We look after a power station with our own maintenance team and workshop, and we want inspection rovers for the basements, cable tunnels and yard where we'd rather not send people first. It should be a tracked rover with flippers, a camera on a folding arm, a mast for the laser scanner, and solar panels, because most of the places where it waits have no mains. We'd build about five a year ourselves and repair them ourselves, so the batteries and electronics have to come out without taking off the tracks or the arm.

It has to climb our steel stairs, 35 degrees with 180 mm risers, and get through 750 mm gaps. On the flat, 0.4 m/s is enough. Two people lift it into the van, so 50 kg at most, and with the flippers up it must fit a bay 750 mm long, 750 wide and 650 high. The camera must look level over a 1 m wall, and the arm should carry another 1 kg at the camera for a gas sniffer. The scanner is the one we already use: 50 x 50 mm base, 70 mm tall, two M3 threads on a diagonal, 40 mm apart each way. It needs a clear view ahead.

Electrics are 24 V, with a steady draw of 360 W at most. We want two hours of patrol on a charge, and the sun should refill an empty battery within a week when the rover is parked and switched off. It works in rain and grit, but it won't wade, and none of these areas has an explosive atmosphere. A stop button on the machine must cut the drives, and the rover must then stay where it is, even halfway up a stair.

# The design

**What the stairs ask**

A 35° stair with 180 mm risers has its nosings 180 / sin 35° = 314 mm apart. I put the axles 480 mm apart, so the main tracks alone span 1.5 pitches and at times rest on one nosing. Flippers 319 mm long, turned 7° down, bring their tips to the ground line and stretch the stance to about 1,110 mm, or 3.5 pitches. A front pair alone would give about 800 mm and nothing behind the lower end, where a climbing rover tips over. So there are four.

I carry 36 kg as the design mass. Adding up the pieces gives an estimate nearer 41 kg, so I work the loads at 41 kg, or 402 N. The stair then asks 402 × sin 35° / 2 × 0.0764 m = 8.8 N m a side, before friction.

**Spending 750 mm of width**

From the middle outward come 97 mm of half hull, a 7 mm gap, a 146 mm main track, another 7 mm and a 70 mm flipper: 327 mm. The hub's end screw adds 11.5 mm, so the rover is 677 mm wide. The hull is 194 mm wide and 546 mm long.

That leaves 178 mm between the hull sides. A track gearmotor is 152 mm long, so only one fits across each end: the left track's at the front, the right track's at the rear.

**Two motions on one axle**

Each wheel axle is a 30 mm sleeve of 7075 aluminium in two ball bearings, one in a cheek inside the hull side and one on the outer side cover. It carries two main wheels and two flipper wheels. One motor a side turns the main belt, and the main belt turns the far sleeve, so that motor drives three belts. A 20 mm hardened shaft runs through both sleeves of an axle and swings the flippers.

A motor for each flipper would allow more poses. But a flipper gearmotor is 111 mm long, and two in line need 222 mm. Each pair therefore shares a shaft and a motor.

**Track drive**

A 150 W gearmotor gives 15 N m, 22 at peak, through a 36:36 spur pair that only carries the drive sideways to the axle. At 330°/s the belt runs at 5.76 rad/s × 76.4 mm = 0.44 m/s. The brake holds 0.15 × 126 = 18.9 N m.

The belts are bought: rubber on aramid cord, with lugs at 20 mm pitch. Twelve acetal rollers a side carry the ground run. To tension a main belt, the whole axle slides 2 mm each way with its cheeks, gears and motors, so no gear centre changes. Screws through the end plates draw it out; eight M5 screws and the nuts of its two outer bearing housings clamp it. Cams at the flipper tips tension the small belts.

**Flippers that survive a landing**

Standing on all four tips asks 201 N × 0.319 m = 64 N m a pair. A 70 W gearmotor of 18 N m drives two case-hardened spur stages, (37/16) × (27/13) = 4.8:1. That makes 86 N m, and I rate it at 80 after losses.

A drop could load the tips far beyond that, so a slip clutch sits between the stages. It gives way at 63 N m, which is 130 N m at the shaft or 408 N at the tips, about the rover's weight. The encoder reads the shaft itself, so a slip loses no position. A cross member carries the reaction into both cheeks through hardened dowels.

**An arm that holds itself**

The links are 451 and 448 mm, with 101 mm more to the front of the head. With the arm straight back at full reach, the shoulder carries 9.8 N m for the 1 kg payload, about 8.0 for forearm and head (1.2 kg at 0.68 m) and 6.7 for the upper arm with the elbow drive (2 kg at 0.34 m): 24.5 N m.

Planetary drives would waste less power but need a brake at each joint. A 30:1 worm with a 4.8° lead angle locks itself. At an assumed 31% efficiency the shoulder gives 3.5 × 30 × 0.31 = 33 N m. The elbow uses the same gearbox and a 40:56 spur pair: 1.2 × 30 × 1.4 × 0.31 = 15.6 N m, against about 8 needed. Its 20 N m rating would take 40% efficiency, so that has to be measured. A hexagon key in each worm winds the arm by hand.

**Mast and panels**

The mast is 20 mm slotted profile, so brackets clamp at any height. The scanner's window lies 429 to 456 mm up, above the antennas at 401.

The two panels slope at 45° over the tracks and swing level by hand on torque hinges. A raised panel lies in the flippers' sweep, so a switch on each side senses the lowered rafter, and the controller limits the flippers unless both report it.

**Power and stopping**

Two 25.9 V, 7 Ah packs hold 363 Wh. The stop button drops a relay that feeds the four brakes and the main relays of the motor drivers and wrist servo. Only a new start command pulls it in again.

Arm cables enter through membrane grommets and wrap half a turn round the joints. The flippers need no wires.

**Making five a year**

At this number no shape justifies a mould or a casting pattern. Plates are laser-cut 6061 or 5052, with bores and threads added afterwards. Hull sides, cheeks and gearboxes are milled 6061, and the panel frames are sawn angle. Gears are hobbed and hardened. The camera head is nylon powder print, which forms its box and lens openings without tooling. Motors, bearings, belts, worm wheels, hinges and electronics are bought, except the power and control boards, which are made to my layout.

**Building and opening it**

Each flipper gearbox is built round its shaft and screwed to its cross member. The cheeks slide on with sleeves and track motors, and the hull sides close over both axles. Then come main tracks, side covers, flippers, the electronics shelf, end plates, the floor with the batteries, the decks, mast and arm. The panels are bonded last.

For service, raise a panel and slide the hatch out sideways under the folded arm. The batteries come down with the floor.

**Check against the brief**

- Stairs: drive torque met, 15 N m against 8.8. Grip and balance on the nosings are to be tested.
- 750 mm gap: met, 677 mm.
- Van bay: met, 658 mm long with the axles fully out, 677 wide, 549 high.
- 50 kg: met on the 41 kg estimate; to be weighed.
- 0.4 m/s: met, 0.44.
- Level view over 1 m: met. With the arm upright the wrist is at 246 + 451 + 448 = 1,145 mm.
- 1 kg at the camera: met for torque at shoulder and elbow if the worms reach the assumed 31%, which is to be tested. The wrist carries 9.81 N × 0.101 m = 1.0 N m of it, against 2 rated. The head has no mount for the sniffer, which needs its own clamp.
- Scanner: fits. The view ahead is clear with the arm folded, but an upright arm hides about 20° of it, just left of centre. The mast hides about 40° behind it, and upright flippers, 455 mm high, cut into the view to the sides. To keep the view ahead clear, the controller must let the tracks run only with the arm folded, with an override to drive home if the arm jams. That rule is still to be written; with it, the rover has to stop before it looks over a wall.
- 360 W: to be tested. Both track motors at 150 W, four brakes at 6 W and about 19 W of electronics make 343 W; flipper moves come on top for short times, and so do arm moves until the controller keeps them to standing tracks.
- Two hours: to be tested. It holds if the mean draw stays below 181 W; at 360 W the packs last one hour.
- Solar refill in a week: 363 Wh / 24 W = 15 hours of full sun before losses; to be tested.
- Rain and grit: gaskets, sealant and sealed ball bearings; to be tested. The plain bushes round the flipper shafts lead into the hull, and each needs a shaft seal first.
- Stop and hold: the stop circuit cuts the motor drivers and the wrist servo, and brakes and worms hold tracks, flippers and arm. Staying put on a stair also depends on grip, to be tested. The head may droop, as its servo has no brake; if it sinks with the 1 kg on, the wrist needs one. Missed for the mast camera's two small servos, which stay live on the plain 5 V rail: their feed needs a contact that opens with the stop relay, and the design doesn't have it yet.
- Service: met for the batteries, though the floor has 18 screws. Missed for the electronics: the hatch gives access to the fuses and one motor driver, but some screws of both boards lie under the deck, and the shelf lifts out only with arm, mast, panel frames and decks off. Before release it must be split and screwed from below to the undersides of the ledges it now lies on, so that the electronics come out through the floor opening after the batteries; the way past the axles and the reach to the plugs have to be worked out.

The model doesn't have the split shelf yet: it still has the undivided one lying on its ledges.

Weak spots that stay open: the flipper belts run 12.5% slower than the main tracks and scrub when both touch; to match, the flipper wheels need 24 teeth instead of 21, with belts and plates to suit. Front and rear flippers can collide if both lean inward, so only the controller keeps them apart; how it does so when an encoder fails has to be worked out before release. The flipper shaft has just 2.25 mm of wall under its keyseats, which needs a torque test. The elbow must open before the shoulder lifts, which the controller sees to.

design.py (build123d, millimetres) builds the pieces and their assembly, and ends with product, the parts list, where each made piece names the folder of its shop programs. Its other words: bodies: what moves as one, the first standing still; joins: how the copies of a body hold; joints: a tree, each at 0 in the pose drawn; stops: copies that meet at the end of a range; couples: gears, screws, belts and cables; cables: drawn only; order: each copy with the way it comes from, and how far; show: about six seconds of the product at work; yearly: how many are made in a year; spec: the ratings, loads, sizes and flows of such a product; drives: what moves each axis; tools: tool points with their payload. Part 1 of 5:

FILE: design.py
"""Solar-powered tracked rover with four flippers, a folding camera arm and a sensor mast."""
import math
from types import SimpleNamespace as Sizes

from build123d import *

# Screws: ISO coarse pitch, ISO 273 clearance hole, ISO 10642 countersink
PITCH = {2: 0.4, 3: 0.5, 4: 0.7, 5: 0.8, 6: 1.0, 10: 1.5}
CLEAR = {2: 2.4, 3: 3.4, 4: 4.5, 5: 5.5, 6: 6.6}
SINK = {3: 6.8, 4: 9.0, 5: 11.2}
LEAD_IN, KEYWAY_R = 0.5, 0.6
EDGE_BREAK = 0.3  # on the cut edges of the long plates and the mast; it is not drawn
DOWEL = Sizes(d=4, press=3.98, slip=4.02, slot=4.1, travel=0.5)  # m6, in reamed holes or a milled slot: ISO 2338 in the arm, hardened ISO 8734 in the flipper drives

# Ball bearings (ISO 15) and drawn-cup needle bearings (ISO 3245): bore, outside, width
BEARING = {"6806": (30, 42, 7), "6804": (20, 32, 7), "6002": (15, 32, 9), "6801": (12, 21, 5), "608": (8, 22, 7), "7901": (12, 24, 6), "HK2010": (20, 26, 10), "HK1210": (12, 16, 10)}
SEAT = {size: round(outside - (0.05 if "HK" in size else 0.02 if outside > 30 else 0.01), 2) for size, (_, outside, _) in BEARING.items()}  # M7; drawn cups sit tighter in aluminium
SLIP, TIGHT, GRIND = 0.04, 0.005, 0.2  # on the diameter

# Hull
AXLE_X, AXLE_Z = 240, 87
HULL_X, HULL_Y, HULL_LOW, HULL_TOP = 273, 97, 33, 207
SHEET, SIDE_T = 2, 8
BAY_X, BAY_Y, BAY_LOW, BAY_TOP = HULL_X - SHEET, HULL_Y - SIDE_T, HULL_LOW + SHEET, HULL_TOP - SHEET
EDGE_Y = HULL_Y - SIDE_T / 2
SIDE_WEB, POCKET_R = 2, 9
SIDE_POCKETS = [(4, 143, 47, 119), (4, 132, 125, 190), (148, 250, 136, 190), (168, 263, 123, 176)]  # x0, x1, z0, z1, both ends
PLAIN_END_POCKET = (149, 197, 47, 119)
FLOOR_SCREWS_X, DECK_SCREWS_X, NOSE_SCREW_X = (-200, -120, -40, 40, 120, 200), (-214, -50, 35, 118), 245
FLOOR_PLAY, FLOOR_GASKET = 0.5, Sizes(t=1, fitted=0.8)
FLOOR_TOP = BAY_LOW - FLOOR_GASKET.fitted
SILL = Sizes(wide=14, high=8, lip=4, lip_high=22, screws=(-60, 0, 60))  # carries the floor's seal across each end; its lip takes the draw screws' pull
DECK_SEAM_X = 158  # the two decks meet under the arm base
HATCH = Sizes(x=-15, long=186, wide=176, lap=12, end_screws=52, side_screws=45, foam=3, fitted=2)  # it carries nothing, and slides out sideways under the folded arm

# Each axle, with its gears and motors, slides in the hull sides on two cheeks: two screws through the end plate draw it out until the main tracks are taut (300 N each),
# and eight screws clamp it there. It is drawn in the middle of its travel, and measured from the axle, outward and up
AXLE_SLIDE = 2  # each way
CHEEK = Sizes(t=8, low=-41, high=30, end=24.5, back=35, motor_back=89, play=0.05, clamps=[(17, 23), (17, -24), (-24, -24), (-24, 23)])
CHEEK_OUT = HULL_Y - SIDE_WEB
CHEEK_IN = CHEEK_OUT - CHEEK.t
CROSS = Sizes(back=31, t=8, drop=35.5, screws=(-15, -4), dowels=(-26, 7))  # takes the flippers' torque into the cheeks
DRAW_SCREW_Y = 80
BLOCK = (16, 12, 24)  # corner block along x, y, z
BLOCK_SIDE_SCREW, BLOCK_END_SCREW = 7, 16  # from the deck
PLACARD_T, SIDE_PLACARD, SIDE_PLACARD_Z, FRONT_PLACARD = 0.5, (308, 90), 75, (192, 172)
LOOP_X, LOOP_Y, LOOP_SPAN = 240, 41, 36
RATING_PLATE, RATING_Z, RATING_SCREW_Y = (52, 12), 85, 21
CONTROLS = {"Stop button": (48, 172, 16), "Light switch": (-5, 168, 6), "Power lamp": (-52, 162, 8),
            "Key switch": (-42, 138, 16), "Fuse holder": (-47, 112, 12), "Charging socket": (40, 130, 24)}  # y, z, thread or barrel
SOCKET_FLANGE = Sizes(wide=36, t=3, screws=13.5)

# Tracks: half-round lugs at the T20 pitch
LUG_PITCH, LUG_R, GAP_R, CORD, BAND = 20, 4, 5, 1.35, 3.5
MAIN_TEETH, FLIPPER_TEETH = 24, 21
MAIN_R, FLIPPER_R = (round(n * LUG_PITCH / math.tau - CORD, 1) for n in (MAIN_TEETH, FLIPPER_TEETH))
TRACK_Y, TRACK_W, MAIN_CLEATS = 177, 146, 34
MAIN_CLEAT = Sizes(high=AXLE_Z - MAIN_R - BAND, root=9, crest=5, slope=10, notch=18, dip=2.5)
FLIPPER_CLEAT = Sizes(high=5.5, root=8, crest=4.5, slope=2, notch=16, dip=2)
DIMPLE = (7, 16, 1)
MAIN_LUGS = (48, 62)  # a row at each edge, from the middle of the track; the road rollers run between the rows
MAIN_WHEEL = Sizes(r=MAIN_R, teeth=MAIN_TEETH, wide=19, land=6, rim=7, web=2, hub=40, boss=1, keyway=2.2)  # the keyway runs out through the boss
FLIPPER_WHEEL = Sizes(r=FLIPPER_R, teeth=FLIPPER_TEETH, wide=22, land=10, rim=8.5, web=3, hub=44, boss=0, keyway=1.7)
COVER_Y, COVER_T, COVER_R = 247, 2.5, 73
WHEEL_FACE = COVER_Y - MAIN_WHEEL.boss - TRACK_Y  # from the middle of the track
WEB = Sizes(x=158, z=85, high=100, t=8, screw=44, window=(138, 86), strut=6)  # two webs carry each side cover, and with it the outer bearings
WEB_SCREWS = [(e * WEB.x, WEB.z + s * WEB.screw) for e in (1, -1) for s in (1, -1)]
RAIL_X, RAIL_LOW, RAIL_H, OUTER_RAIL_T, INNER_RAIL_T, RAIL_LEAD_IN = 172, 15, 20, 5, 15, 2
RAIL_SCREWS = [(80 * k, 23) for k in range(-2, 3)]
INNER_RAIL_SCREWS = [(80 * k, 41) for k in (-1, 0, 1)]
ROAD = Sizes(d=22, wide=22, sleeve=11, axle=8, waist=10, pitch=60, play=0.1, end_play=0.3, guide=1.5)  # rollers on the main tracks' ground run
ROAD_AXLES = [(ROAD.pitch * (k - 2.5), AXLE_Z - MAIN_R + ROAD.d / 2 + 0.1) for k in range(6)]

# Axle sleeve, measured outward from the middle of the hull
SLEEVE_D, SLEEVE_BORE, WHEEL_BORE, COLLAR_D, SPACER_L = 30, 21, 30.06, 34, 4.5
HOUSING = Sizes(d=66, flange=5.5, spigot=48, pilot=COVER_T, lip=38, circle=58)
AXLE_HOUSING = Sizes(d=76, flange=2, circle=62, stud=8)  # it slides on the side cover with the axle
CLIP_T, CLIP_GROOVE, CLIP_D = 1.5, 28.6, 37  # DIN 471 for 30
SHIM, WORM_SHIM = 0.5, 0.3  # DIN 988, chosen at assembly to take up what the stack leaves
LOW_KEY = Sizes(w=6, h=4, seat=2.5)  # DIN 6885-3
BUSH = Sizes(d=23, long=10, flange=30, t=1.5, play=0.06, press=0.04)
SPUR = Sizes(m=1.5, z=36, face=12, backlash=0.12, hub=23, holes=8, circle=35)
GEAR_Y = CHEEK_OUT - BEARING["6806"][2] - SPACER_L - SPUR.face
SLEEVE_IN, SLEEVE_COLLAR = GEAR_Y - SHIM - CLIP_T - 3, 2 * TRACK_Y - COVER_Y - HULL_Y
MOTOR_DROP, MOUNT_T, MOUNT_REACH, MOUNT_ANGLES = 12, 5, 35, (75, 150, 225)

# Flippers
FRONT_ANGLE, REAR_ANGLE = 29, 26
FLIPPER_Y, FLIPPER_W, PLATE_T, INNER_PLATE_T, FLIPPER_CLEATS = 292, 70, 4, 3, 24
FLIPPER_OUT = FLIPPER_Y + FLIPPER_W / 2
FLIPPER_GAP = FLIPPER_W - 2 * PLATE_T
FLIPPER_L, PLATE_HUB_R, PLATE_TIP_R = 319, 64.5, 38
WINDOW = (62, 24, 276, 2)  # centre and radius of each end
TIP_HOLE, TIP_CIRCLE = 20, 48
# The idler's flanges slide in slots of the plates. A cam in each tip hole, turned with a hexagon key, pushes them out until the belt is taut,
# and the four tip screws clamp them; it is drawn in the middle of its travel
TIP_CAM = Sizes(throw=2.5, d=18, t=2.5, play=0.25, key=6)
TIP_FLANGE = Sizes(boss=32, ear=10, t=BEARING["608"][2] + TIP_CAM.t)
IDLER = Sizes(r=40, wide=42, groove=24, deep=5, axle=10, press=0.08, hub=20, rim=8, web=6, knurl=10)
ROLLER = Sizes(d=38, wide=11, bore=10, waist=12, play=0.15, end_play=0.3, recess=30, hub=6.5)
BELT_LEAN = math.asin((FLIPPER_R - IDLER.r) / FLIPPER_L)
ROLLERS = [(x, side * (FLIPPER_R - x * math.sin(BELT_LEAN) - ROLLER.d / 2 - 0.1) / math.cos(BELT_LEAN)) for x in range(98, 239, 70) for side in (1, -1)]
HUB = Sizes(d=48, flange=4, spigot=30, circle=39)
SHAFT_PLAY, END_GAP, SHAFT_THREAD = 0.5, 0.3, {6: 13, 10: 17}
SLEEVE_OUT = FLIPPER_OUT - PLATE_T - SHAFT_PLAY - BUSH.t
SLEEVE_KEYS = [(GEAR_Y + SPUR.face / 2, 12), *((TRACK_Y + s * (WHEEL_FACE - MAIN_WHEEL.wide / 2), 18) for s in (-1, 1)), (FLIPPER_Y, 36)]  # middle, length

# Planetary gearmotors of 42 and 32 mm; the cap holds the encoder and any brake
FACE_42 = {"d": 42, "pilot": 26, "circle": 35, "screw": 4, "shaft": 12, "seat": 22, "key": 4}
TRACK_UNIT = Sizes(**FACE_42, gear=56, can=40, long=71, cap=25, neck=6.5)
FLIPPER_UNIT = Sizes(**FACE_42, gear=68, can=42, long=27, cap=16, neck=2.5)
ARM_UNIT = Sizes(d=32, gear=56, can=28, long=46, cap=10, pilot=16, circle=26, screw=3, neck=5.5, shaft=6, seat=22, key=2, adapter=7)
MOUNT_Y = GEAR_Y - TRACK_UNIT.neck

# Flipper gearboxes: two case-hardened spur stages, 4.8:1, with a slip clutch between them.
# x toward the end of the hull, y up, z along the shaft from the middle of its gear toward the clutch
FIRST = Sizes(m=1.5, pinion=16, gear=37, face=14, shift=0.3, backlash=0.12, angle=100)
LAST = Sizes(m=2, pinion=13, gear=27, face=22, shift=0.3, backlash=0.15, angle=126)
FLIPPER_BOX = Sizes(y=-10, shaft=20, bore=8.5, end_screw=10, flats=16, flat_count=4, key=6, key_seat=3.5, face=LAST.face, washer=2, play=0.1, plate=10, boss=4, boss_d=50, recess=2,
                    outline=[(24, 10), (2, 49.5), (-46, 49.5), (-46, 12), (-28, 0)], foot_screws=(-21, 17), pillars=[(-1, 37), (-39, 16)], spigot=(8, 3), ears=(20, 14))
PINION_CAP = Sizes(d=44, bore=29, end=3, boss=26, flat=10.5)
# Two DIN 2093 A40 springs press the linings with 5.4 kN: the clutch slips at 63 N m, which is 130 N m at the flippers
CLUTCH = Sizes(d=50, plate=5, lining=1.5, inside=26, flats=16, washer=4)
DISC_SPRING = Sizes(d=40, bore=20.4, t=2.25, free=3.15, fitted=2.6)


def worm_stage(**sizes):
    """A self-locking worm stage, with the sizes that follow from its module and teeth."""
    g = Sizes(**sizes)
    g.lead_angle = math.degrees(math.asin(g.m / g.worm))
    g.mt = g.m / math.cos(math.radians(g.lead_angle))
    g.lead, g.a = math.pi * g.mt, (g.mt * g.z + g.worm) / 2
    g.rim = round(g.mt * g.z / 2 + 1.3 * g.m, 1)
    g.room, g.ears = g.rim + 0.7, g.cover_screws
    g.inner = g.face / 2 + g.washer
    g.shaft, g.ear = BEARING[g.bearing][0], g.adapter_screws[1] + g.motor.screw + 1
    g.rear_seat = g.nose + g.recess
    return g


# Worm gearboxes of the arm: x along the worm, y up, z along the wheel's shaft
ARM_BOX = worm_stage(m=1.5, z=30, worm=18, thread=22, face=14, washer=1, bearing="6002", thrust="7901", key=5, key_seat=3, flats=10, flat_count=2, end_screw=6, half=18.5, end=27, nose=37, front_seat=16,
                     recess=1.5, foot=33, foot_screw=4, foot_screws=(21, 10), cover_screws=(22.5, 18), adapter_screws=(12.5, 17), hand_key=(5, 6), motor=ARM_UNIT)
WORM_BACKLASH, LID_T, ENCODER_T, ENCODER_EAR, RING_L = 0.3, 3, 8, 1.5, 12
LID_CHAMFER = 1.5  # on the cover's spigot, where it clears the worm

# Arm, as (x, z) in the folded pose
BASE_T, BASE_X, BASE_SCREWS_X = 6, (130, 189), (138, 178)
SHOULDER, ELBOW, WRIST = (162, HULL_TOP + BASE_T + ARM_BOX.foot), (-288, 276), (156, 339)
UPPER_Y, UPPER_T, UPPER_R, SHOULDER_R, ELBOW_R = 38, 4, 22, 30, 24
UPPER_PILLARS = [(-25, 258), (-120, 254)]
UPPER_WINDOWS = [(-95, -45), (0, 115)]
ELBOW_SPUR = Sizes(m=1.25, pinion=40, gear=56, face=8, backlash=0.1, bore=19, circle=32, holes=12, hole_circle=45, drop=18)
ELBOW_CENTRES = ELBOW_SPUR.m * (ELBOW_SPUR.pinion + ELBOW_SPUR.gear) / 2
PINION = (ELBOW[0] + ELBOW_CENTRES * math.cos(math.radians(ELBOW_SPUR.drop)), ELBOW[1] - ELBOW_CENTRES * math.sin(math.radians(ELBOW_SPUR.drop)))
FOOT_T, FOOT_L, FOOT_SCREW_X, FOOT_DOWEL_X, FOOT_HOLE = 8, 56, 10, 20, 25
FORE_Y, FORE_T, FORE_R, ELBOW_TUBE_D, ELBOW_SPACER_D = 22, 5, 22, 24, 15
FORE_OUTLINE = [(-303, 292), (-213, 358), (132, 353), (132, 319), (-204, 319), (-273, 260)]
FORE_SLOT = (-166, -36, 338, 15)
FORE_PILLARS = [(-234, 323), (-186, 338), (-18, 336), (62, 336)]
SERVO = Sizes(back=66, nose=12, high=32, horn=20, proud=1, circle=13, screws=[(-31, 7), (-57, -9)])
HEAD_TILT = 6
HEAD = Sizes(back=25, long=76, wide=82, high=54, up=3, wall=2.5, plate=3, lug=14, lug_t=4, screws=(35, 21), cable=(0, 22))
CAMERA_PLUG = (20, 8)  # from the back of the camera, length
LENS, LAMP, LIGHTS = (3, 7, 25), (-27, 7, 14), [(27, z) for z in (19, 6, -7)]  # y, z, diameter

# Panel frames and solar panels
ANGLE, ANGLE_T, FRAME_X = 25, 2, (215, -252)
ARM_NOTCH, BRACE_L, BRACE_BOLTS = 92, 170, (-78, -54, 54, 78)  # the folded arm lies in the rear bar, which a brace bridges from below
UPRIGHT_Y, UPRIGHT_TOP, UPRIGHT_SCREWS, UPRIGHT_SCREW_Z = 108, 339, (8, 19), 221
BAR_SCREW = 14  # behind the face of the bar
HINGE_Y, HINGE_Z, PANEL_SLOPE = 105, 344, 45
HINGE = Sizes(r=4, wide=18, leaf=2, long=25, screws=(5, 18), inset=13.5)
RAFTER_U, RAFTER_GAP = (-2, 201), 0.5
PANEL_X, PANEL_U, PANEL_T, PANEL_CELLS, RIBBONS = (-277, 227), (-6, 196), 3, 24, (48, 140)
JUNCTION_X, JUNCTION_U = -200, 45
PANEL_CLIP = Sizes(wide=28, lap=10)
PANEL_SWITCH = Sizes(size=(20, 10, 8), u=172, gap=1, screws=5)  # on the rear bar, where it senses the lowered rafter; of the factor 1 kind, whose range holds on aluminium

# Mast, sensors and antennas
MAST_X, MAST_Y, MAST_TOP, MAST = -130, -78, 549, 20
MAST_BASE = Sizes(wide=40, t=8, groove=2, screws=14, thread=17)
MAST_FOOT = HULL_TOP + MAST_BASE.t - MAST_BASE.groove
BRACKET_T, BRACKET_LEG, BRACKET_SCREW = 3, 25, 15
SCANNER_Z, SCANNER, SCANNER_SCREWS = 388, 50, 20
PAN_REACH, PAN_Z, TILT_Z, CAMERA_TILT, CAMERA_OFFSET = 25, 533, 503, 25, 7
MICRO = Sizes(d=24, long=10, spline=5, proud=4, screws=5)  # flat can of a 0.3 N m servo
CRADLE, CRADLE_WALL, YOKE_W = 18, 2, 16
REAR_CAMERA = (-160, 521, 26, 17)  # x, z, size, thickness
ANTENNA_X, ANTENNA_Y, ANTENNA_TOP = -164, 59, 401
GROMMETS = {"left arm": (92, 31), "right arm": (92, -30), "shoulder": (92, 0), "mast": (-174, -76), "left": (-200, 72), "right": (-200, -72)}
GROMMET_HOLE, GROMMET_BORE, GROMMET_MEMBRANE = 20, 16, (11, 0.6)
TIES = {"Mast tie": (20, 23.6), "Forearm tie": (54, 35), "Left arm tie": (14, 14), "Right arm tie": (19, 13)}  # what each encloses
MAST_TIE_Z, FOREARM_TIE_X, ARM_TIE_X, ARM_TIE_Z = 447, 84, 60, 262.5
SADDLES, SADDLE_X, SADDLE_BOLT, WRAP_R = {"Left tie mount": (5.5, 5.5), "Right tie mount": (13.5, 4.5)}, 120, -7, 27
GLUE_GAP = 0.4  # on the diameter, in sintered nylon

# Inside the hull
BATTERY, BATTERY_Y, TRAY_T, PAD_T = (150, 66, 56), 38, 4, 3
BATTERY_Z = 50  # the packs stand on legs, clear of any dent in the floor
CLAMP_PILLARS = [(x, y) for x in (-84, 84) for y in (-58, 58)]
CLAMP_Z = BATTERY_Z + BATTERY[2] + 2
SHELF_X, SHELF_Y, SHELF_Z, LEDGE_X = 172, 88, 154, 140  # it hangs on the sides, so the floor comes off with the batteries alone
SHELF_SLOTS = [(-100, 44), (-20, 76), (100, 44)]  # middle, length
MODULES = {"Motor driver": ((52, 56, 16), [(32, -41), (-140, -41), (138, -41)]), "Computer": ((84, 56, 22), [(126, 41)]), "Solar charger": ((46, 56, 18), [(-116, 46)]),
           "Data radio": ((36, 50, 14), [(84, -46)]), "Video transmitter": ((28, 50, 14), [(-156, 42)]), "Charge fuse": ((14, 50, 18), [(-84, 46)]),
           "Main fuse": ((18, 50, 18), [(-65, 46)])}  # size, places; boards and fuses lie under the hatch
MODULE_EAR, STRIP_H, CLINCH_HOLE = 4, 3, 4.2
POWER_BOARD, POWER_AT, CONTROL_BOARD, CONTROL_AT = (134, 76), (14, 48), (110, 64), (-53, -44)
BOARD_T, BOARD_EDGE, STANDOFF_L = 1.6, 4, 8
POWER_SOCKETS = {"battery": (-60, -6), "rear driver": (-52, -27), "arm driver": (-42, -27), "front driver": (-16, -27), "control": (36, -33), "key": (7, 31), "stop": (19, 33), "lamp": (29, 33),
                 "computer": (61, -20), "charger": (61, 5), "right panel": (61, 16), "left panel": (61, 24),
                 "left brake": (18, -24), "right brake": (28, -24), "front brake": (38, -24), "rear brake": (48, -24)}
CONTROL_SOCKETS = {"power": (26, 27), "rear encoder": (-36, 26), "computer": (-22, 26), "arm driver": (46, -2), "front encoder": (-8, 26), "arm": (41, 16), "elbow encoder": (44, 7),
                   "shoulder encoder": (44, -11), "front driver": (46, -20), "pan": (-38, -26), "tilt": (-27, -26), "rear camera": (-16, -26), "mast camera": (-5, -26), "video": (37, -27),
                   "rear driver": (-40, 16), "light switch": (-41, 7), "left panel": (-41, -4), "right panel": (-41, -15)}


# ---------------------------------------------------------------- features

LOW, HIGH = (Align.CENTER, Align.CENTER, Align.MIN), (Align.CENTER, Align.CENTER, Align.MAX)


def polar(r, degrees, about=(0, 0)):
    return (about[0] + r * math.cos(math.radians(degrees)), about[1] + r * math.sin(math.radians(degrees)))


def circle_of(d, count, start=0, about=(0, 0)):
    return [polar(d / 2, start + 360 * k / count, about) for k in range(count)]


def corners(x, y, about=(0, 0)):
    return [(about[0] + i * x, about[1] + j * y) for i in (1, -1) for j in (1, -1)]


def less(points, origin):
    return [(x - origin[0], y - origin[1]) for x, y in points]


def face_at(origin, normal, x):
    return Plane(origin, x_dir=x, z_dir=normal)


def top(z):
    return Plane.XY.offset(z)


def under(z=0):
    """The underside at z; seen from there, y is turned over."""
    return face_at((0, 0, z), (0, 0, -1), (1, 0, 0))


def profile(points):
    """A half section to revolve, from (radius, z) or (radius, z, chamfer)."""
    rim = []
    for before, here, after in zip(points[-1:] + points[:-1], points, points[1:] + points[:1]):
        for other in (before, after) if len(here) == 3 else (here,):
            share = here[2] / math.dist(here[:2], other[:2]) if len(here) == 3 else 0
            rim.append((here[0] + (other[0] - here[0]) * share, 0, here[1] + (other[1] - here[1]) * share))
    return Face(Wire.make_polygon(rim))


def cut(plane, points, section):
    with Locations(plane), Locations(*points):
        add(Solid.revolve(profile(section), 360, Axis.Z), mode=Mode.SUBTRACT)


def drill(plane, points, d, depth):
    cut(plane, points, [(0, 0), (d / 2, 0), (d / 2, -depth), (0, -depth)])


def countersink(plane, points, m, depth):
    cut(plane, points, [(0, 0), (SINK[m] / 2, 0), (CLEAR[m] / 2, (CLEAR[m] - SINK[m]) / 2), (CLEAR[m] / 2, -depth), (0, -depth)])


def tap_blind(plane, points, m, depth):
    """The thread at its major diameter, and the core hole three pitches deeper."""
    core, end = (m - PITCH[m]) / 2, -depth - 3 * PITCH[m]
    cut(plane, points, [(0, 0), (m / 2, 0), (m / 2, -depth), (core, -depth), (core, end), (0, end - 0.6 * core)])


def dowel_holes(plane, points, depth):
    cut(plane, points, [(0, 0), (DOWEL.press / 2, 0), (DOWEL.press / 2, -depth), (0, -depth - 1.2)])


def keyway(bore, width, rise, z0, z1, count=1):
    with Locations((0, 0, z0)), PolarLocations(0, count):
        Box(bore / 2 + rise, width, z1 - z0, align=(Align.MIN, Align.CENTER, Align.MIN), mode=Mode.SUBTRACT)


def round_keyway(width, reach, length, count=1):
    """The keyway of a hardened hub, with round corners against cracks in the quench."""
    with BuildSketch() as sketch, PolarLocations(0, count):
        RectangleRounded(reach, width, KEYWAY_R, align=(Align.MIN, Align.CENTER))
    extrude(sketch.sketch, amount=length, mode=Mode.SUBTRACT)


def slots(plane, points, d, travel, depth):
    """Holes drawn out along x, by the travel each way."""
    with BuildSketch(plane) as sketch, Locations(*points):
        SlotCenterToCenter(2 * travel, d)
    extrude(sketch.sketch, amount=-depth, mode=Mode.SUBTRACT)


def socket(z, across, deep, at=(0, 0)):
    with BuildSketch(top(z)) as sketch, Locations(at):
        RegularPolygon(across / 2, 6, major_radius=False)
    extrude(sketch.sketch, amount=-deep, mode=Mode.SUBTRACT)


def keyseats(d, width, depth, seats, side=1):
    with BuildSketch(face_at((side * d / 2, 0, 0), (side, 0, 0), (0, 0, 1))) as sketch:
        for middle, length in seats:
            with Locations((middle, 0)):
                SlotOverall(length, width)
    extrude(sketch.sketch, amount=-depth, mode=Mode.SUBTRACT)


def flats(d, across, z0, z1, count=2):
    with Locations((0, 0, (z0 + z1) / 2)), PolarLocations((across + d) / 2, count, 90):
        Box(d, d, abs(z1 - z0), mode=Mode.SUBTRACT)


def teardrop(a, ra, b, rb):
    """Two circles and their outer tangents."""
    way, spread = math.degrees(math.atan2(b[1] - a[1], b[0] - a[0])), math.degrees(math.acos((ra - rb) / math.dist(a, b)))
    a0, a1, b0, b1 = polar(ra, way + spread, a), polar(ra, way - spread, a), polar(rb, way + spread, b), polar(rb, way - spread, b)
    return Face(Wire([Edge.make_three_point_arc(a0, polar(ra, way + 180, a), a1), Edge.make_line(a1, b1),
                      Edge.make_three_point_arc(b1, polar(rb, way, b), b0), Edge.make_line(b0, a0)]))


def involute(m, teeth, backlash, helix=0, shift=0):
    """A 20 degree gear's outline, with a tooth on +x."""
    stretch = 1 / math.cos(math.radians(helix))
    pitch, pressure = m * stretch * teeth / 2, math.atan(math.tan(math.radians(20)) * stretch)
    base, tip, root, step = pitch * math.cos(pressure), pitch + (1 + shift) * m, pitch - (1.25 - shift) * m, 360 / teeth
    roll = lambda angle: math.tan(angle) - angle
    half = lambda r: math.degrees((math.pi / 2 + 2 * shift * math.tan(pressure)) / teeth - backlash / 2 / pitch + roll(pressure) - roll(math.acos(min(base / r, 1))))
    low = root + 0.45 * m
    middle = (low + tip) / 2
    foot = min(half(low) + math.degrees(0.3 * m / root), step / 2 - 0.2)
    edges = []
    for k in range(teeth):
        at = lambda r, angle: polar(r, k * step + angle)
        for s in (-1, 1):
            edges.append(Edge.make_three_point_arc(at(low, s * half(low)), at(middle, s * half(middle)), at(tip, s * half(tip))))
            edges.append(Edge.make_three_point_arc(at(root, s * foot), at(root + 0.15 * m, s * (0.7 * half(low) + 0.3 * foot)), at(low, s * half(low))))
        edges.append(Edge.make_three_point_arc(at(tip, -half(tip)), at(tip, 0), at(tip, half(tip))))
        edges.append(Edge.make_three_point_arc(at(root, foot), at(root, step / 2), at(root, step - foot)))
    outline = Face(Wire(edges))
    return outline if outline.normal_at().Z > 0 else -outline


def bore(d, z0, z1):
    """A through bore with a lead-in at each end."""
    r = d / 2
    cut(Plane.XY, [(0, 0)], [(0, z0), (r + LEAD_IN, z0), (r, z0 + LEAD_IN), (r, z1 - LEAD_IN), (r + LEAD_IN, z1), (0, z1)])


def ring(inside, outside, length, edge=0.3):
    with BuildPart() as p:
        revolve(profile([(inside / 2, 0, edge), (outside / 2, 0, edge), (outside / 2, length, edge), (inside / 2, length, edge)]), Axis.Z)
    return p.part


def pillar(d, length, low_screw, high_screw):
    with BuildPart() as p:
        revolve(profile([(0, 0), (d / 2, 0, 0.3), (d / 2, length, 0.3), (0, length)]), Axis.Z)
        tap_blind(under(), [(0, 0)], low_screw, 2.5 * low_screw)
        tap_blind(top(length), [(0, 0)], high_screw, 2.5 * high_screw)
    return p.part


# ---------------------------------------------------------------- hull

BLOCK_X, BLOCK_Y = BAY_X - BLOCK[0] / 2, BAY_Y - BLOCK[1] / 2
CROSS_Z, LEDGE_Z, SILL_X = AXLE_Z - CROSS.drop, SHELF_Z - BLOCK[0] / 2, BAY_X - SILL.wide / 2
END_SCREWS = [(s * BLOCK_Y, BAY_TOP - BLOCK_END_SCREW) for s in (1, -1)]
DRAW_SCREWS = [(s * DRAW_SCREW_Y, CROSS_Z) for s in (1, -1)]
RATING_SCREWS = [(s * RATING_SCREW_Y, RATING_Z) for s in (1, -1)]
SOCKET_SCREWS = corners(SOCKET_FLANGE.screws, SOCKET_FLANGE.screws, (-CONTROLS["Charging socket"][0], CONTROLS["Charging socket"][1]))
BLOCK_SCREWS = [(e * x, z) for x, z in ((BLOCK_X, BAY_TOP - BLOCK_SIDE_SCREW), (LEDGE_X, LEDGE_Z)) for e in (1, -1)]
SILL_SCREWS = [(e * SILL_X, BAY_LOW + SILL.high / 2) for e in (1, -1)]
CHEEK_CLAMPS = [(e * (AXLE_X + x), AXLE_Z + z) for x, z in CHEEK.clamps for e in (1, -1)]
SHELF_SCREWS = corners(LEDGE_X + BLOCK_SIDE_SCREW - BLOCK_END_SCREW, BLOCK_Y)
FLOOR_SCREWS = [(x, s * EDGE_Y) for x in FLOOR_SCREWS_X for s in (1, -1)] + [(e * SILL_X, y) for y in SILL.screws for e in (1, -1)]
HATCH_SCREWS = corners((HATCH.long - HATCH.lap) / 2, HATCH.end_screws, (HATCH.x, 0)) + corners(HATCH.side_screws, (HATCH.wide - HATCH.lap) / 2, (HATCH.x, 0))
BAR_SCREWS_X = (FRAME_X[0] - BAR_SCREW, FRAME_X[1] + BAR_SCREW)
TOP_SCREWS_X = (*DECK_SCREWS_X, NOSE_SCREW_X, *BASE_SCREWS_X, *BAR_SCREWS_X, MAST_X - MAST_BASE.screws, MAST_X + MAST_BASE.screws)
TRACK_MOTOR = polar(SPUR.m * SPUR.z, 180 + MOTOR_DROP)  # from the axle
MOUNT_POSTS = [polar(MOUNT_REACH, a) for a in MOUNT_ANGLES]
MOUNT_EARS = [(x, -z) for x, z in MOUNT_POSTS]  # the mount faces the cheek


def hull_side(side):
    """Its track motor sits at +x; z = 0 is the outside, y = 0 the floor that the rover stands on."""
    pockets = [(e, *pocket) for pocket in SIDE_POCKETS for e in (1, -1)] + [(-1, *PLAIN_END_POCKET)]
    guides = [(e, AXLE_X - back - AXLE_SLIDE, BAY_X + POCKET_R, AXLE_Z + CHEEK.low, AXLE_Z + CHEEK.high) for e, back in ((1, CHEEK.motor_back), (-1, CHEEK.back))]
    with BuildPart() as p:
        with BuildSketch(), Locations((0, (BAY_LOW + BAY_TOP) / 2)):
            Rectangle(2 * BAY_X, BAY_TOP - BAY_LOW)
        extrude(amount=SIDE_T)
        with BuildSketch(top(SIDE_T)):
            for e, x0, x1, z0, z1 in pockets + guides:
                with Locations((e * (x0 + x1) / 2, (z0 + z1) / 2)):
                    RectangleRounded(x1 - x0, z1 - z0, POCKET_R)
        extrude(amount=SIDE_WEB - SIDE_T, mode=Mode.SUBTRACT)
        slots(top(SIDE_WEB), [(e * AXLE_X, AXLE_Z) for e in (1, -1)], COLLAR_D + 2, AXLE_SLIDE, SIDE_WEB)
        slots(top(SIDE_WEB), CHEEK_CLAMPS, CLEAR[5], AXLE_SLIDE, SIDE_WEB)
        drill(top(SIDE_T), WEB_SCREWS + BLOCK_SCREWS + SILL_SCREWS, CLEAR[4], SIDE_T)
        drill(top(SIDE_T), INNER_RAIL_SCREWS, 4, SIDE_T)
        tap_blind(face_at((0, BAY_TOP, SIDE_T / 2), (0, 1, 0), (1, 0, 0)), [(side * x, 0) for x in TOP_SCREWS_X], 4, 10)
        tap_blind(face_at((0, BAY_LOW, SIDE_T / 2), (0, -1, 0), (1, 0, 0)), [(x, 0) for x in FLOOR_SCREWS_X], 4, 7)
    return p.part


def make_left_side():
    return hull_side(1)


def make_right_side():
    return hull_side(-1)


def make_floor():
    with BuildPart() as p:
        with BuildSketch():
            RectangleRounded(2 * (BAY_X - FLOOR_PLAY), 2 * (HULL_Y - FLOOR_PLAY), 2)
        extrude(amount=SHEET)
        drill(top(SHEET), FLOOR_SCREWS + CLAMP_PILLARS, CLEAR[4], SHEET)
    return p.part


def make_floor_gasket():
    with BuildPart() as p:
        with BuildSketch():
            Rectangle(2 * BAY_X, 2 * HULL_Y)
            RectangleRounded(2 * (BAY_X - SILL.wide), 2 * BAY_Y, 2, mode=Mode.SUBTRACT)
        extrude(amount=FLOOR_GASKET.t)
        drill(top(FLOOR_GASKET.t), FLOOR_SCREWS, CLEAR[4], FLOOR_GASKET.t)
    return p.part


def make_sill():
    with BuildPart() as p:
        Box(SILL.wide, 2 * BAY_Y, SILL.high)
        with Locations((SILL.wide / 2, 0, -SILL.high / 2)):
            Box(SILL.lip, 2 * BAY_Y, SILL.lip_high, align=(Align.MAX, Align.CENTER, Align.MIN))
        drill(Plane.YZ.offset(SILL.wide / 2), less(DRAW_SCREWS, (0, BAY_LOW + SILL.high / 2)), CLEAR[4], SILL.lip)
        drill(top(SILL.high / 2), [(0, y) for y in SILL.screws], 4, SILL.high)
        for s in (1, -1):
            tap_blind(face_at((0, s * BAY_Y, 0), (0, s, 0), (1, 0, 0)), [(0, 0)], 4, 10)
    return p.part


def bearing_seat(plane, at, size, through):
    """Open toward the plane, with a lip behind the outer ring."""
    r, wide = SEAT[size] / 2, BEARING[size][2]
    cut(plane, [at], [(0, 0), (r + LEAD_IN, 0), (r, -LEAD_IN), (r, -wide), (BEARING[size][1] / 2 - 2, -wide), (BEARING[size][1] / 2 - 2, -through), (0, -through)])


def cheek(motor):
    """The axle is at the origin and z runs outward; y is up on the plain cheek and down on the motor's."""
    c, outside, rise = CHEEK, top(CHEEK.t), -1 if motor else 1
    seen = lambda points: [(x, rise * z) for x, z in points]
    with BuildPart() as p:
        with BuildSketch() as sketch:
            with Locations((c.end, rise * (c.low + c.high) / 2)):
                Rectangle(c.end + (c.motor_back if motor else c.back), c.high - c.low - 2 * c.play, align=(Align.MAX, Align.CENTER))
            fillet(sketch.vertices().group_by(Axis.X)[0], POCKET_R)
        extrude(amount=c.t)
        bearing_seat(outside, (0, 0), "6806", c.t)
        drill(outside, seen(c.clamps), 5, c.t)
        drill(outside, seen([(x, -CROSS.drop) for x in CROSS.dowels]), DOWEL.slip, c.t)
        countersink(outside, seen([(x, -CROSS.drop) for x in CROSS.screws]), 4, c.t)
        if motor:
            bearing_seat(under(), TRACK_MOTOR, "6804", c.t)
            drill(outside, seen([polar(MOUNT_REACH, a, TRACK_MOTOR) for a in MOUNT_ANGLES]), 4, c.t)
    return p.part


def make_motor_cheek():
    return cheek(True)


def make_plain_cheek():
    return cheek(False)


def make_cross_member():
    """x = 0 lies under the axle, and +x is the end of the hull."""
    c = CROSS
    with BuildPart() as p:
        with Locations((-c.back, 0, 0)):
            Box(c.back + CHEEK.end, 2 * CHEEK_IN, c.t, align=(Align.MIN, Align.CENTER, Align.MIN))
        countersink(under(), BOX_FOOT_SCREWS, 5, c.t)
        tap_blind(face_at((CHEEK.end, 0, c.t / 2), (1, 0, 0), (0, 1, 0)), [(s * DRAW_SCREW_Y, 0) for s in (1, -1)], 4, 11)
        for s in (1, -1):
            side = face_at((0, s * CHEEK_IN, c.t / 2), (0, s, 0), (1, 0, 0))
            tap_blind(side, [(x, 0) for x in c.screws], 4, 10)
            dowel_holes(side, [(x, 0) for x in c.dowels], 10)
    return p.part


def deck_sheet(x0, x1):
    with Locations((x0, 0, 0)):
        Box(x1 - x0, 2 * HULL_Y, SHEET, align=(Align.MIN, Align.CENTER, Align.MIN))
    drill(top(SHEET), [(x, s * EDGE_Y) for x in TOP_SCREWS_X if x0 < x < x1 for s in (1, -1)], CLEAR[4], SHEET)


def hatch_outline(inset, thickness, mode=Mode.ADD):
    with BuildSketch() as sketch, Locations((HATCH.x, 0)):
        RectangleRounded(HATCH.long - 2 * inset, HATCH.wide - 2 * inset, HATCH.lap + 6 - inset)
    extrude(sketch.sketch, amount=thickness, mode=mode)


def make_front_deck():
    with BuildPart() as p:
        deck_sheet(DECK_SEAM_X, BAY_X)
        drill(top(SHEET), corners(LOOP_SPAN / 2, LOOP_Y, (LOOP_X, 0)), CLEAR[3], SHEET)
    return p.part


def make_rear_deck():
    with BuildPart() as p:
        deck_sheet(-BAY_X, DECK_SEAM_X)
        hatch_outline(HATCH.lap, SHEET, Mode.SUBTRACT)
        drill(top(SHEET), HATCH_SCREWS, CLINCH_HOLE, SHEET)
        drill(top(SHEET), [(BAR_SCREWS_X[1], y) for y in BRACE_BOLTS], CLEAR[4], SHEET)
        drill(top(SHEET), [(ANTENNA_X, s * ANTENNA_Y) for s in (1, -1)], CLEAR[6], SHEET)
        drill(top(SHEET), list(GROMMETS.values()), GROMMET_HOLE, SHEET)
        drill(top(SHEET), [(SADDLE_X + SADDLE_BOLT, GROMMETS[name][1]) for name in ("left arm", "right arm")], CLEAR[3], SHEET)
    return p.part


def make_hatch():
    with BuildPart() as p:
        hatch_outline(0, SHEET)
        drill(top(SHEET), HATCH_SCREWS, CLEAR[3], SHEET)
    return p.part


def make_hatch_gasket():
    """Closed-cell foam; the hatch squeezes it down onto the standoffs."""
    with BuildPart() as p:
        hatch_outline(0, HATCH.foam)
        hatch_outline(HATCH.lap, HATCH.foam, Mode.SUBTRACT)
        drill(top(HATCH.foam), HATCH_SCREWS, CLEAR[4], HATCH.foam)
    return p.part


def end_plate():
    """Seen from outside; y = 0 is the floor that the rover stands on."""
    with BuildSketch() as sketch, Locations((0, (HULL_LOW + HULL_TOP) / 2)):
        RectangleRounded(2 * HULL_Y, HULL_TOP - HULL_LOW, 2)
    extrude(sketch.sketch, amount=SHEET)
    drill(top(SHEET), END_SCREWS + DRAW_SCREWS, CLEAR[4], SHEET)


def make_front_plate():
    with BuildPart() as p:
        end_plate()
    return p.part


def make_switch_plate():
    with BuildPart() as p:
        end_plate()
        for y, z, d in CONTROLS.values():
            drill(top(SHEET), [(-y, z)], d + 0.4, SHEET)
        drill(top(SHEET), SOCKET_SCREWS, CLEAR[3], SHEET)
        drill(top(SHEET), RATING_SCREWS, 3, SHEET)
    return p.part


def make_corner_block():
    with BuildPart() as p:
        Box(*BLOCK, align=LOW)
        drill(face_at((0, BLOCK[1] / 2, BLOCK_SIDE_SCREW), (0, 1, 0), (1, 0, 0)), [(0, 0)], 4, BLOCK[1])
        drill(face_at((BLOCK[0] / 2, 0, BLOCK_END_SCREW), (1, 0, 0), (0, 1, 0)), [(0, 0)], 4, BLOCK[0])
    return p.part


def make_rating_plate():
    with BuildPart() as p:
        with BuildSketch():
            RectangleRounded(*RATING_PLATE, 2)
        extrude(amount=SHEET)
        drill(top(SHEET), less(RATING_SCREWS, (0, RATING_Z)), CLEAR[3], SHEET)
    return p.part


def make_side_placard():
    with BuildPart() as p:
        Box(*SIDE_PLACARD, PLACARD_T, align=LOW)
    return p.part


def make_front_placard():
    with BuildPart() as p:
        with Locations((0, (HULL_LOW + HULL_TOP) / 2)):
            Box(*FRONT_PLACARD, PLACARD_T, align=LOW)
        drill(top(PLACARD_T), END_SCREWS + DRAW_SCREWS, 8.2, PLACARD_T)
    return p.part


# ---------------------------------------------------------------- tracks

def along_belt(share, r0, r1, centres):
    """The place on a belt's inner face, x outward, at a share of its length from the back of the wheel at the origin."""
    lean = math.asin((r0 - r1) / centres)
    wrap, run, turn = (math.pi / 2 + lean) * (r0 + CORD), centres * math.cos(lean), (math.pi / 2 - lean) * (r1 + CORD)
    s, side = min(share, 1 - share) * 2 * (wrap + run + turn), 1 if share <= 0.5 else -1
    if s <= wrap:
        angle = 180 - math.degrees(s / (r0 + CORD))
        x, y = polar(r0, angle)
    elif s <= wrap + run:
        angle = 90 - math.degrees(lean)
        x, y = polar(s - wrap, angle - 90, polar(r0, angle))
    else:
        angle = math.degrees((wrap + run + turn - s) / (r1 + CORD))
        x, y = polar(r1, angle, (centres, 0))
    return Location((x, side * y, 0), (0, 0, side * angle))


def cleat(c, width):
    end, crest = width / 2 - 0.5, BAND + c.high
    half = [(BAND - 1, end), (BAND + 1, end), (crest, end - c.slope), (crest, c.notch / 2), (crest - c.dip, c.notch / 2 - 2 * c.dip)]
    with BuildPart() as p:
        with BuildSketch(Plane.XZ):
            Polygon(*half, *[(x, -z) for x, z in reversed(half)], align=None)
        extrude(amount=c.root, both=True)
        with BuildSketch():
            Polygon((BAND - 1, -c.root / 2), (crest, -c.crest / 2), (crest, c.crest / 2), (BAND - 1, c.root / 2), align=None)
        extrude(amount=width, both=True, mode=Mode.INTERSECT)
    return p.part


def lug(length):
    with BuildPart() as p:
        Cylinder(LUG_R, length)
        split(bisect_by=Plane.YZ.offset(1), keep=Keep.BOTTOM)
    return p.part


# The belts come from a belt maker, who builds them on an endless aramid cord at the pitch line; the cord is not drawn
def track(r0, r1, centres, width, lugs, lug_length, rows, cleats, shape, dimples):
    at = lambda share: along_belt(share % 1, r0, r1, centres)
    block, tooth = cleat(shape, width), lug(lug_length)
    with BuildPart() as p:
        with BuildSketch():
            add(teardrop((0, 0), r0 + BAND, (centres, 0), r1 + BAND))
            add(teardrop((0, 0), r0, (centres, 0), r1), mode=Mode.SUBTRACT)
        extrude(amount=width / 2, both=True)
        with Locations(*[at(k / lugs) * Pos(0, 0, z) for k in range(lugs) for z in rows]):
            add(tooth)
        with Locations(*[at((k + 0.5) / cleats) for k in range(cleats)]):
            add(block)
        if dimples:
            with Locations(*[at((k + s) / cleats) * Pos(BAND, 0, 0) for k in range(cleats) for s in (-0.17, 0.17)]):
                Box(2 * DIMPLE[2], DIMPLE[0], DIMPLE[1], mode=Mode.SUBTRACT)
    return p.part


def make_main_track():
    lugs, row = MAIN_TEETH + 4 * AXLE_X // LUG_PITCH, sum(MAIN_LUGS) / 2
    return track(MAIN_R, MAIN_R, 2 * AXLE_X, TRACK_W, lugs, MAIN_LUGS[1] - MAIN_LUGS[0], (row, -row), MAIN_CLEATS, MAIN_CLEAT, True)


def make_flipper_track():
    length = 2 * FLIPPER_L * math.cos(BELT_LEAN) + math.pi * (FLIPPER_R + IDLER.r + 2 * CORD) + 2 * BELT_LEAN * (FLIPPER_R - IDLER.r)
    return track(FLIPPER_R, IDLER.r, FLIPPER_L, FLIPPER_W, round(length / LUG_PITCH), IDLER.groove - 2, (0,), FLIPPER_CLEATS, FLIPPER_CLEAT, False)


def wheel_blank(w):
    r = WHEEL_BORE / 2
    boss = [(r, -w.boss, LEAD_IN), (COLLAR_D / 2, -w.boss), (COLLAR_D / 2, 0)] if w.boss else [(r, 0, LEAD_IN)]
    return boss + [(w.r, 0, 1), (w.r, w.wide), (r, w.wide, LEAD_IN)]


def track_wheel(w):
    """Smooth face at z = 0; the lugs run in the gaps, and the land beside them guides the track."""
    with BuildPart() as p:
        revolve(profile(wheel_blank(w)), Axis.Z)
        with BuildSketch(top(w.wide)):
            Circle(w.r - w.rim)
            Circle(w.hub / 2, mode=Mode.SUBTRACT)
        extrude(amount=w.web - w.wide, mode=Mode.SUBTRACT)
        drill(top(w.wide), circle_of(2 * w.r, w.teeth), 2 * GAP_R, w.wide - w.land)
        keyway(SLEEVE_D, LOW_KEY.w, w.keyway, -w.boss, w.wide)
    return p.part


def make_main_wheel():
    return track_wheel(MAIN_WHEEL)


def make_flipper_wheel():
    return track_wheel(FLIPPER_WHEEL)


def make_sleeve():
    """z = 0 lies on the outside of the hull."""
    r, slip, groove, collar = SLEEVE_D / 2, (SLEEVE_D - SLIP) / 2, CLIP_GROOVE / 2, SLEEVE_COLLAR
    z0, z1, inner, outer = (y - HULL_Y for y in (SLEEVE_IN, SLEEVE_OUT, GEAR_Y - SHIM, FLIPPER_Y + FLIPPER_WHEEL.wide + SHIM))
    first, last = inner + SPUR.face + 1, outer - 2 * FLIPPER_WHEEL.wide - 1  # the bearings sit between these
    with BuildPart() as p:
        revolve(profile([(SLEEVE_BORE / 2, z0), (slip, z0, LEAD_IN), (slip, inner - CLIP_T - 0.1), (groove, inner - CLIP_T - 0.1), (groove, inner), (slip, inner), (slip, first), (r, first + 1),
                         (r, -SIDE_WEB), (COLLAR_D / 2, -SIDE_WEB), (COLLAR_D / 2, collar), (r, collar), (r, last - 1), (slip, last), (slip, outer), (groove, outer), (groove, outer + CLIP_T + 0.1),
                         (slip, outer + CLIP_T + 0.1), (slip, z1, LEAD_IN), (BUSH.d / 2, z1, LEAD_IN), (BUSH.d / 2, z1 - BUSH.long - 0.5), (SLEEVE_BORE / 2, z1 - BUSH.long - 0.5)]), Axis.Z)
        keyseats(SLEEVE_D, LOW_KEY.w, LOW_KEY.seat, [(y - HULL_Y, length) for y, length in SLEEVE_KEYS])
    return p.part


def make_sleeve_spacer():
    return ring(SLEEVE_D + 0.2, COLLAR_D, SPACER_L)


def make_sleeve_collar():
    return ring(SLEEVE_D + 0.2, COLLAR_D, SPUR.face)


def make_wheel_spacer():
    return ring(SLEEVE_D + 1, COLLAR_D + 1, 2 * (WHEEL_FACE - MAIN_WHEEL.wide))


def make_bearing_housing():
    h, seat, wide = HOUSING, SEAT["6806"], BEARING["6806"][2]
    with BuildPart() as p:
        revolve(profile([(seat / 2, -h.pilot, LEAD_IN), (h.spigot / 2 - 0.02, -h.pilot, LEAD_IN), (h.spigot / 2 - 0.02, 0), (h.d / 2, 0), (h.d / 2, h.flange, LEAD_IN),
                         (h.lip / 2, h.flange), (h.lip / 2, wide - h.pilot), (seat / 2, wide - h.pilot)]), Axis.Z)
        drill(top(h.flange), circle_of(h.circle, 4, 45), 3, h.flange)
    return p.part


COVER_STUDS = [at for e in (1, -1) for at in circle_of(AXLE_HOUSING.circle, 4, 45, (e * AXLE_X, AXLE_Z))]


def make_axle_housing():
    """z = 0 lies on the side cover, in whose slot the spigot slides."""
    a, h, seat, wide, r = AXLE_HOUSING, HOUSING, SEAT["6806"], BEARING["6806"][2], HOUSING.spigot / 2 - 0.15
    with BuildPart() as p:
        revolve(profile([(seat / 2, -h.pilot, LEAD_IN), (r, -h.pilot, LEAD_IN), (r, 0), (a.d / 2, 0), (a.d / 2, a.flange), (r, a.flange), (r, h.flange, LEAD_IN),
                         (h.lip / 2, h.flange), (h.lip / 2, wide - h.pilot), (seat / 2, wide - h.pilot)]), Axis.Z)
        slots(top(a.flange), circle_of(a.circle, 4, 45), CLEAR[4], AXLE_SLIDE, a.flange)
    return p.part


def make_side_cover():
    """z = 0 is its inner face, y = 0 the floor."""
    with BuildPart() as p:
        with BuildSketch(), Locations((0, AXLE_Z)):
            SlotCenterToCenter(2 * AXLE_X, 2 * COVER_R)
        extrude(amount=COVER_T)
        slots(top(COVER_T), [(e * AXLE_X, AXLE_Z) for e in (1, -1)], HOUSING.spigot, AXLE_SLIDE, COVER_T)
        drill(top(COVER_T), RAIL_SCREWS + WEB_SCREWS, CLEAR[4], COVER_T)
        drill(top(COVER_T), COVER_STUDS, 4, COVER_T)
    return p.part


def make_track_web():
    """x runs from the hull to the side cover; a strut crosses its window."""
    long, (x, y) = COVER_Y - HULL_Y, (size / 2 for size in WEB.window)
    share = WEB.strut / 2 * math.hypot(x, y) / (x * y)
    with BuildSketch() as window:
        Polygon((-x, -y), (x - share * x, -y), (-x, y - share * y), align=None)
        square, *sharp = window.vertices().sort_by_distance((-x, -y, 0))
        fillet(sharp, 6.5)
        fillet(window.vertices().sort_by_distance(square)[0], 16)
    with BuildPart() as p:
        with BuildSketch(), Locations((long / 2, 0)):
            Rectangle(long, WEB.high)
            with PolarLocations(0, 2):
                add(window.sketch, mode=Mode.SUBTRACT)
        extrude(amount=WEB.t / 2, both=True)
        for end, out in ((0, -1), (long, 1)):
            tap_blind(face_at((end, 0, 0), (out, 0, 0), (0, 1, 0)), [(s * WEB.screw, 0) for s in (1, -1)], 4, 10)
    return p.part


def roller_rail(thickness, screws, lead_in=0):
    """It carries one end of each road axle; z = 0 lies on the hull or the side cover."""
    with BuildPart() as p:
        with BuildSketch() as sketch:
            with Locations((0, RAIL_LOW + RAIL_H / 2)):
                Rectangle(2 * RAIL_X, RAIL_H)
            chamfer(sketch.vertices().group_by(Axis.Y)[0], 6)
            for x, z in screws:
                if z > RAIL_LOW + RAIL_H:
                    add(teardrop((x, RAIL_LOW + RAIL_H - 4), 10, (x, z), 7))
        extrude(amount=thickness)
        if lead_in:  # guides the floor in
            with Locations(Pos(0, RAIL_LOW, 0) * Rot(45, 0, 0)):
                Box(2 * RAIL_X, lead_in * math.sqrt(2), lead_in * math.sqrt(2), mode=Mode.SUBTRACT)
        drill(top(thickness), screws, CLEAR[4], thickness)
        drill(top(thickness), ROAD_AXLES, ROAD.axle + ROAD.play, thickness)
    return p.part


def make_outer_rail():
    return roller_rail(OUTER_RAIL_T, RAIL_SCREWS)


def make_inner_rail():
    return roller_rail(INNER_RAIL_T, INNER_RAIL_SCREWS, RAIL_LEAD_IN)


ROAD_WAIST = MAIN_LUGS[0] - ROAD.guide - ROAD.wide  # from the middle of the track

def make_road_axle():
    end = COVER_Y - TRACK_Y - ROAD.end_play
    half = [(ROAD.waist / 2, ROAD_WAIST), (ROAD.axle / 2, ROAD_WAIST), (ROAD.axle / 2, end, 1), (0, end)]
    with BuildPart() as p:
        revolve(profile([(r, -z, *c) for r, z, *c in reversed(half)] + half), Axis.Z)
    return p.part


def make_road_roller():
    """The tread guides a row of lugs, and the sleeve reaches over that row to the rail."""
    r, end = (ROAD.axle + ROAD.play) / 2, COVER_Y - OUTER_RAIL_T - TRACK_Y - ROAD.end_play - ROAD_WAIST
    with BuildPart() as p:
        revolve(profile([(r, 0, LEAD_IN), (ROAD.d / 2, 0, 1), (ROAD.d / 2, ROAD.wide, 1), (ROAD.sleeve / 2, ROAD.wide), (ROAD.sleeve / 2, end), (r, end)]), Axis.Z)
    return p.part


GEAR_KEYWAY = SLEEVE_D / 2 + LOW_KEY.h - LOW_KEY.seat + KEYWAY_R
MOTOR_KEYWAY = TRACK_UNIT.shaft / 2 + 0.4 * TRACK_UNIT.key + KEYWAY_R


def make_track_gear():
    with BuildPart() as p:
        extrude(involute(SPUR.m, SPUR.z, SPUR.backlash), amount=SPUR.face)
        bore(SLEEVE_D, 0, SPUR.face)
        round_keyway(LOW_KEY.w, GEAR_KEYWAY, SPUR.face)
    return p.part


PINION_JOURNAL = (CHEEK_IN - GEAR_Y, CHEEK_IN - GEAR_Y + BEARING["6804"][2])  # it runs in the cheek, so that it doesn't hang on the gearhead


def track_pinion_blank(r, stock=0):
    inside, journal, (z0, z1) = (TRACK_UNIT.shaft - stock) / 2, (BEARING["6804"][0] + stock) / 2, PINION_JOURNAL
    return [(inside, 0, LEAD_IN), (r, 0), (r, SPUR.face), (SPUR.hub / 2, SPUR.face), (SPUR.hub / 2, z0), (journal, z0), (journal, z1, LEAD_IN), (inside, z1, LEAD_IN)]


def make_track_pinion():
    with BuildPart() as p:
        revolve(profile(track_pinion_blank(SPUR.circle / 2)), Axis.Z)
        with BuildSketch():
            add(involute(SPUR.m, SPUR.z, SPUR.backlash))
            Circle(SPUR.hub / 2, mode=Mode.SUBTRACT)
        extrude(amount=SPUR.face)
        round_keyway(TRACK_UNIT.key, MOTOR_KEYWAY, PINION_JOURNAL[1])
        drill(top(SPUR.face), circle_of(SPUR.circle, 10), SPUR.holes, SPUR.face)
    return p.part


def make_motor_mount():
    m = TRACK_UNIT
    with BuildPart() as p:
        with BuildSketch():
            for post in MOUNT_EARS:
                add(teardrop((0, 0), m.d / 2 + 5, post, 7))
        extrude(amount=MOUNT_T)
        drill(top(MOUNT_T), [(0, 0)], m.pilot, MOUNT_T)
        drill(top(MOUNT_T), MOUNT_EARS, CLEAR[4], MOUNT_T)
        countersink(top(MOUNT_T), circle_of(m.circle, 4, 45), m.screw, MOUNT_T)
    return p.part


def make_mount_post():
    return ring(CLEAR[4], 10, CHEEK_IN - MOUNT_Y - MOUNT_T)


# ---------------------------------------------------------------- flippers

HUB_DOWELS = circle_of(HUB.circle, 2, 45)  # they carry the torque, the screws only clamp
TIP_SCREWS = circle_of(TIP_CIRCLE, 4, 0, (FLIPPER_L, 0))


def flipper_plate(outer):
    """z = 0 is the face toward the rollers."""
    t = PLATE_T if outer else INNER_PLATE_T
    with BuildPart() as p:
        with BuildSketch():
            add(teardrop((0, 0), PLATE_HUB_R, (FLIPPER_L, 0), PLATE_TIP_R))
            add(teardrop((WINDOW[0], 0), WINDOW[1], (WINDOW[2], 0), WINDOW[3]), mode=Mode.SUBTRACT)
        extrude(amount=t)
        drill(top(t), [(FLIPPER_L, 0)], TIP_HOLE, t)
        slots(top(t), TIP_SCREWS, CLEAR[4], TIP_CAM.throw, t)
        drill(top(t), ROLLERS, CLEAR[4], t)
        drill(top(t), [(0, 0)], HUB.spigot if outer else HOUSING.spigot, t)
        if outer:
            drill(top(t), circle_of(HUB.circle, 4), 4, t)
            drill(top(t), HUB_DOWELS, DOWEL.press, t)
        else:
            countersink(top(t), circle_of(HOUSING.circle, 4, 45), 3, t)
    return p.part


def make_outer_flipper_plate():
    return flipper_plate(True)


def make_inner_flipper_plate():
    return flipper_plate(False)


def make_roller_pin():
    journal, shoulder, end = (ROLLER.bore - ROLLER.play) / 2, FLIPPER_GAP / 2 - ROLLER.wide - ROLLER.end_play, FLIPPER_GAP / 2
    half = [(ROLLER.waist / 2, shoulder), (journal, shoulder), (journal, end, LEAD_IN), (0, end)]
    with BuildPart() as p:
        revolve(profile([(r, -z, *c) for r, z, *c in reversed(half)] + half), Axis.Z)
        tap_blind(top(end), [(0, 0)], 4, 10)
        tap_blind(under(-end), [(0, 0)], 4, 10)
    return p.part


def make_roller():
    """Its hollow face, at z = 0, is turned to the plate."""
    r, floor = ROLLER, ROLLER.wide - ROLLER.hub
    with BuildPart() as p:
        revolve(profile([(r.bore / 2, floor), (r.recess / 2, floor), (r.recess / 2, 0), (r.d / 2, 0, 1), (r.d / 2, r.wide, 1), (r.bore / 2, r.wide, LEAD_IN)]), Axis.Z)
    return p.part


def make_tip_flange():
    """z = 0 lies on the plate; the cam works in the cross slot, whose edges stop the bearing."""
    f, seat = TIP_FLANGE, SEAT["608"] / 2
    with BuildPart() as p:
        with BuildSketch() as sketch:
            Circle(f.boss / 2)
            for angle in (0, 90):
                SlotCenterToCenter(TIP_CIRCLE, f.ear, rotation=angle)
            fillet(sketch.vertices().filter_by(lambda v: math.hypot(v.X, v.Y) < f.boss / 2 + 0.1), 5)
        extrude(amount=f.t)
        cut(top(f.t), [(0, 0)], [(0, 0), (seat + LEAD_IN, 0), (seat, -LEAD_IN), (seat, TIP_CAM.t - f.t), (0, TIP_CAM.t - f.t)])
        slots(face_at((0, 0, TIP_CAM.t), (0, 0, 1), (0, 1, 0)), [(0, 0)], TIP_CAM.d + 0.1, TIP_CAM.throw + 0.5, TIP_CAM.t)
        drill(top(f.t), circle_of(TIP_CIRCLE, 4), 4, f.t)
    return p.part
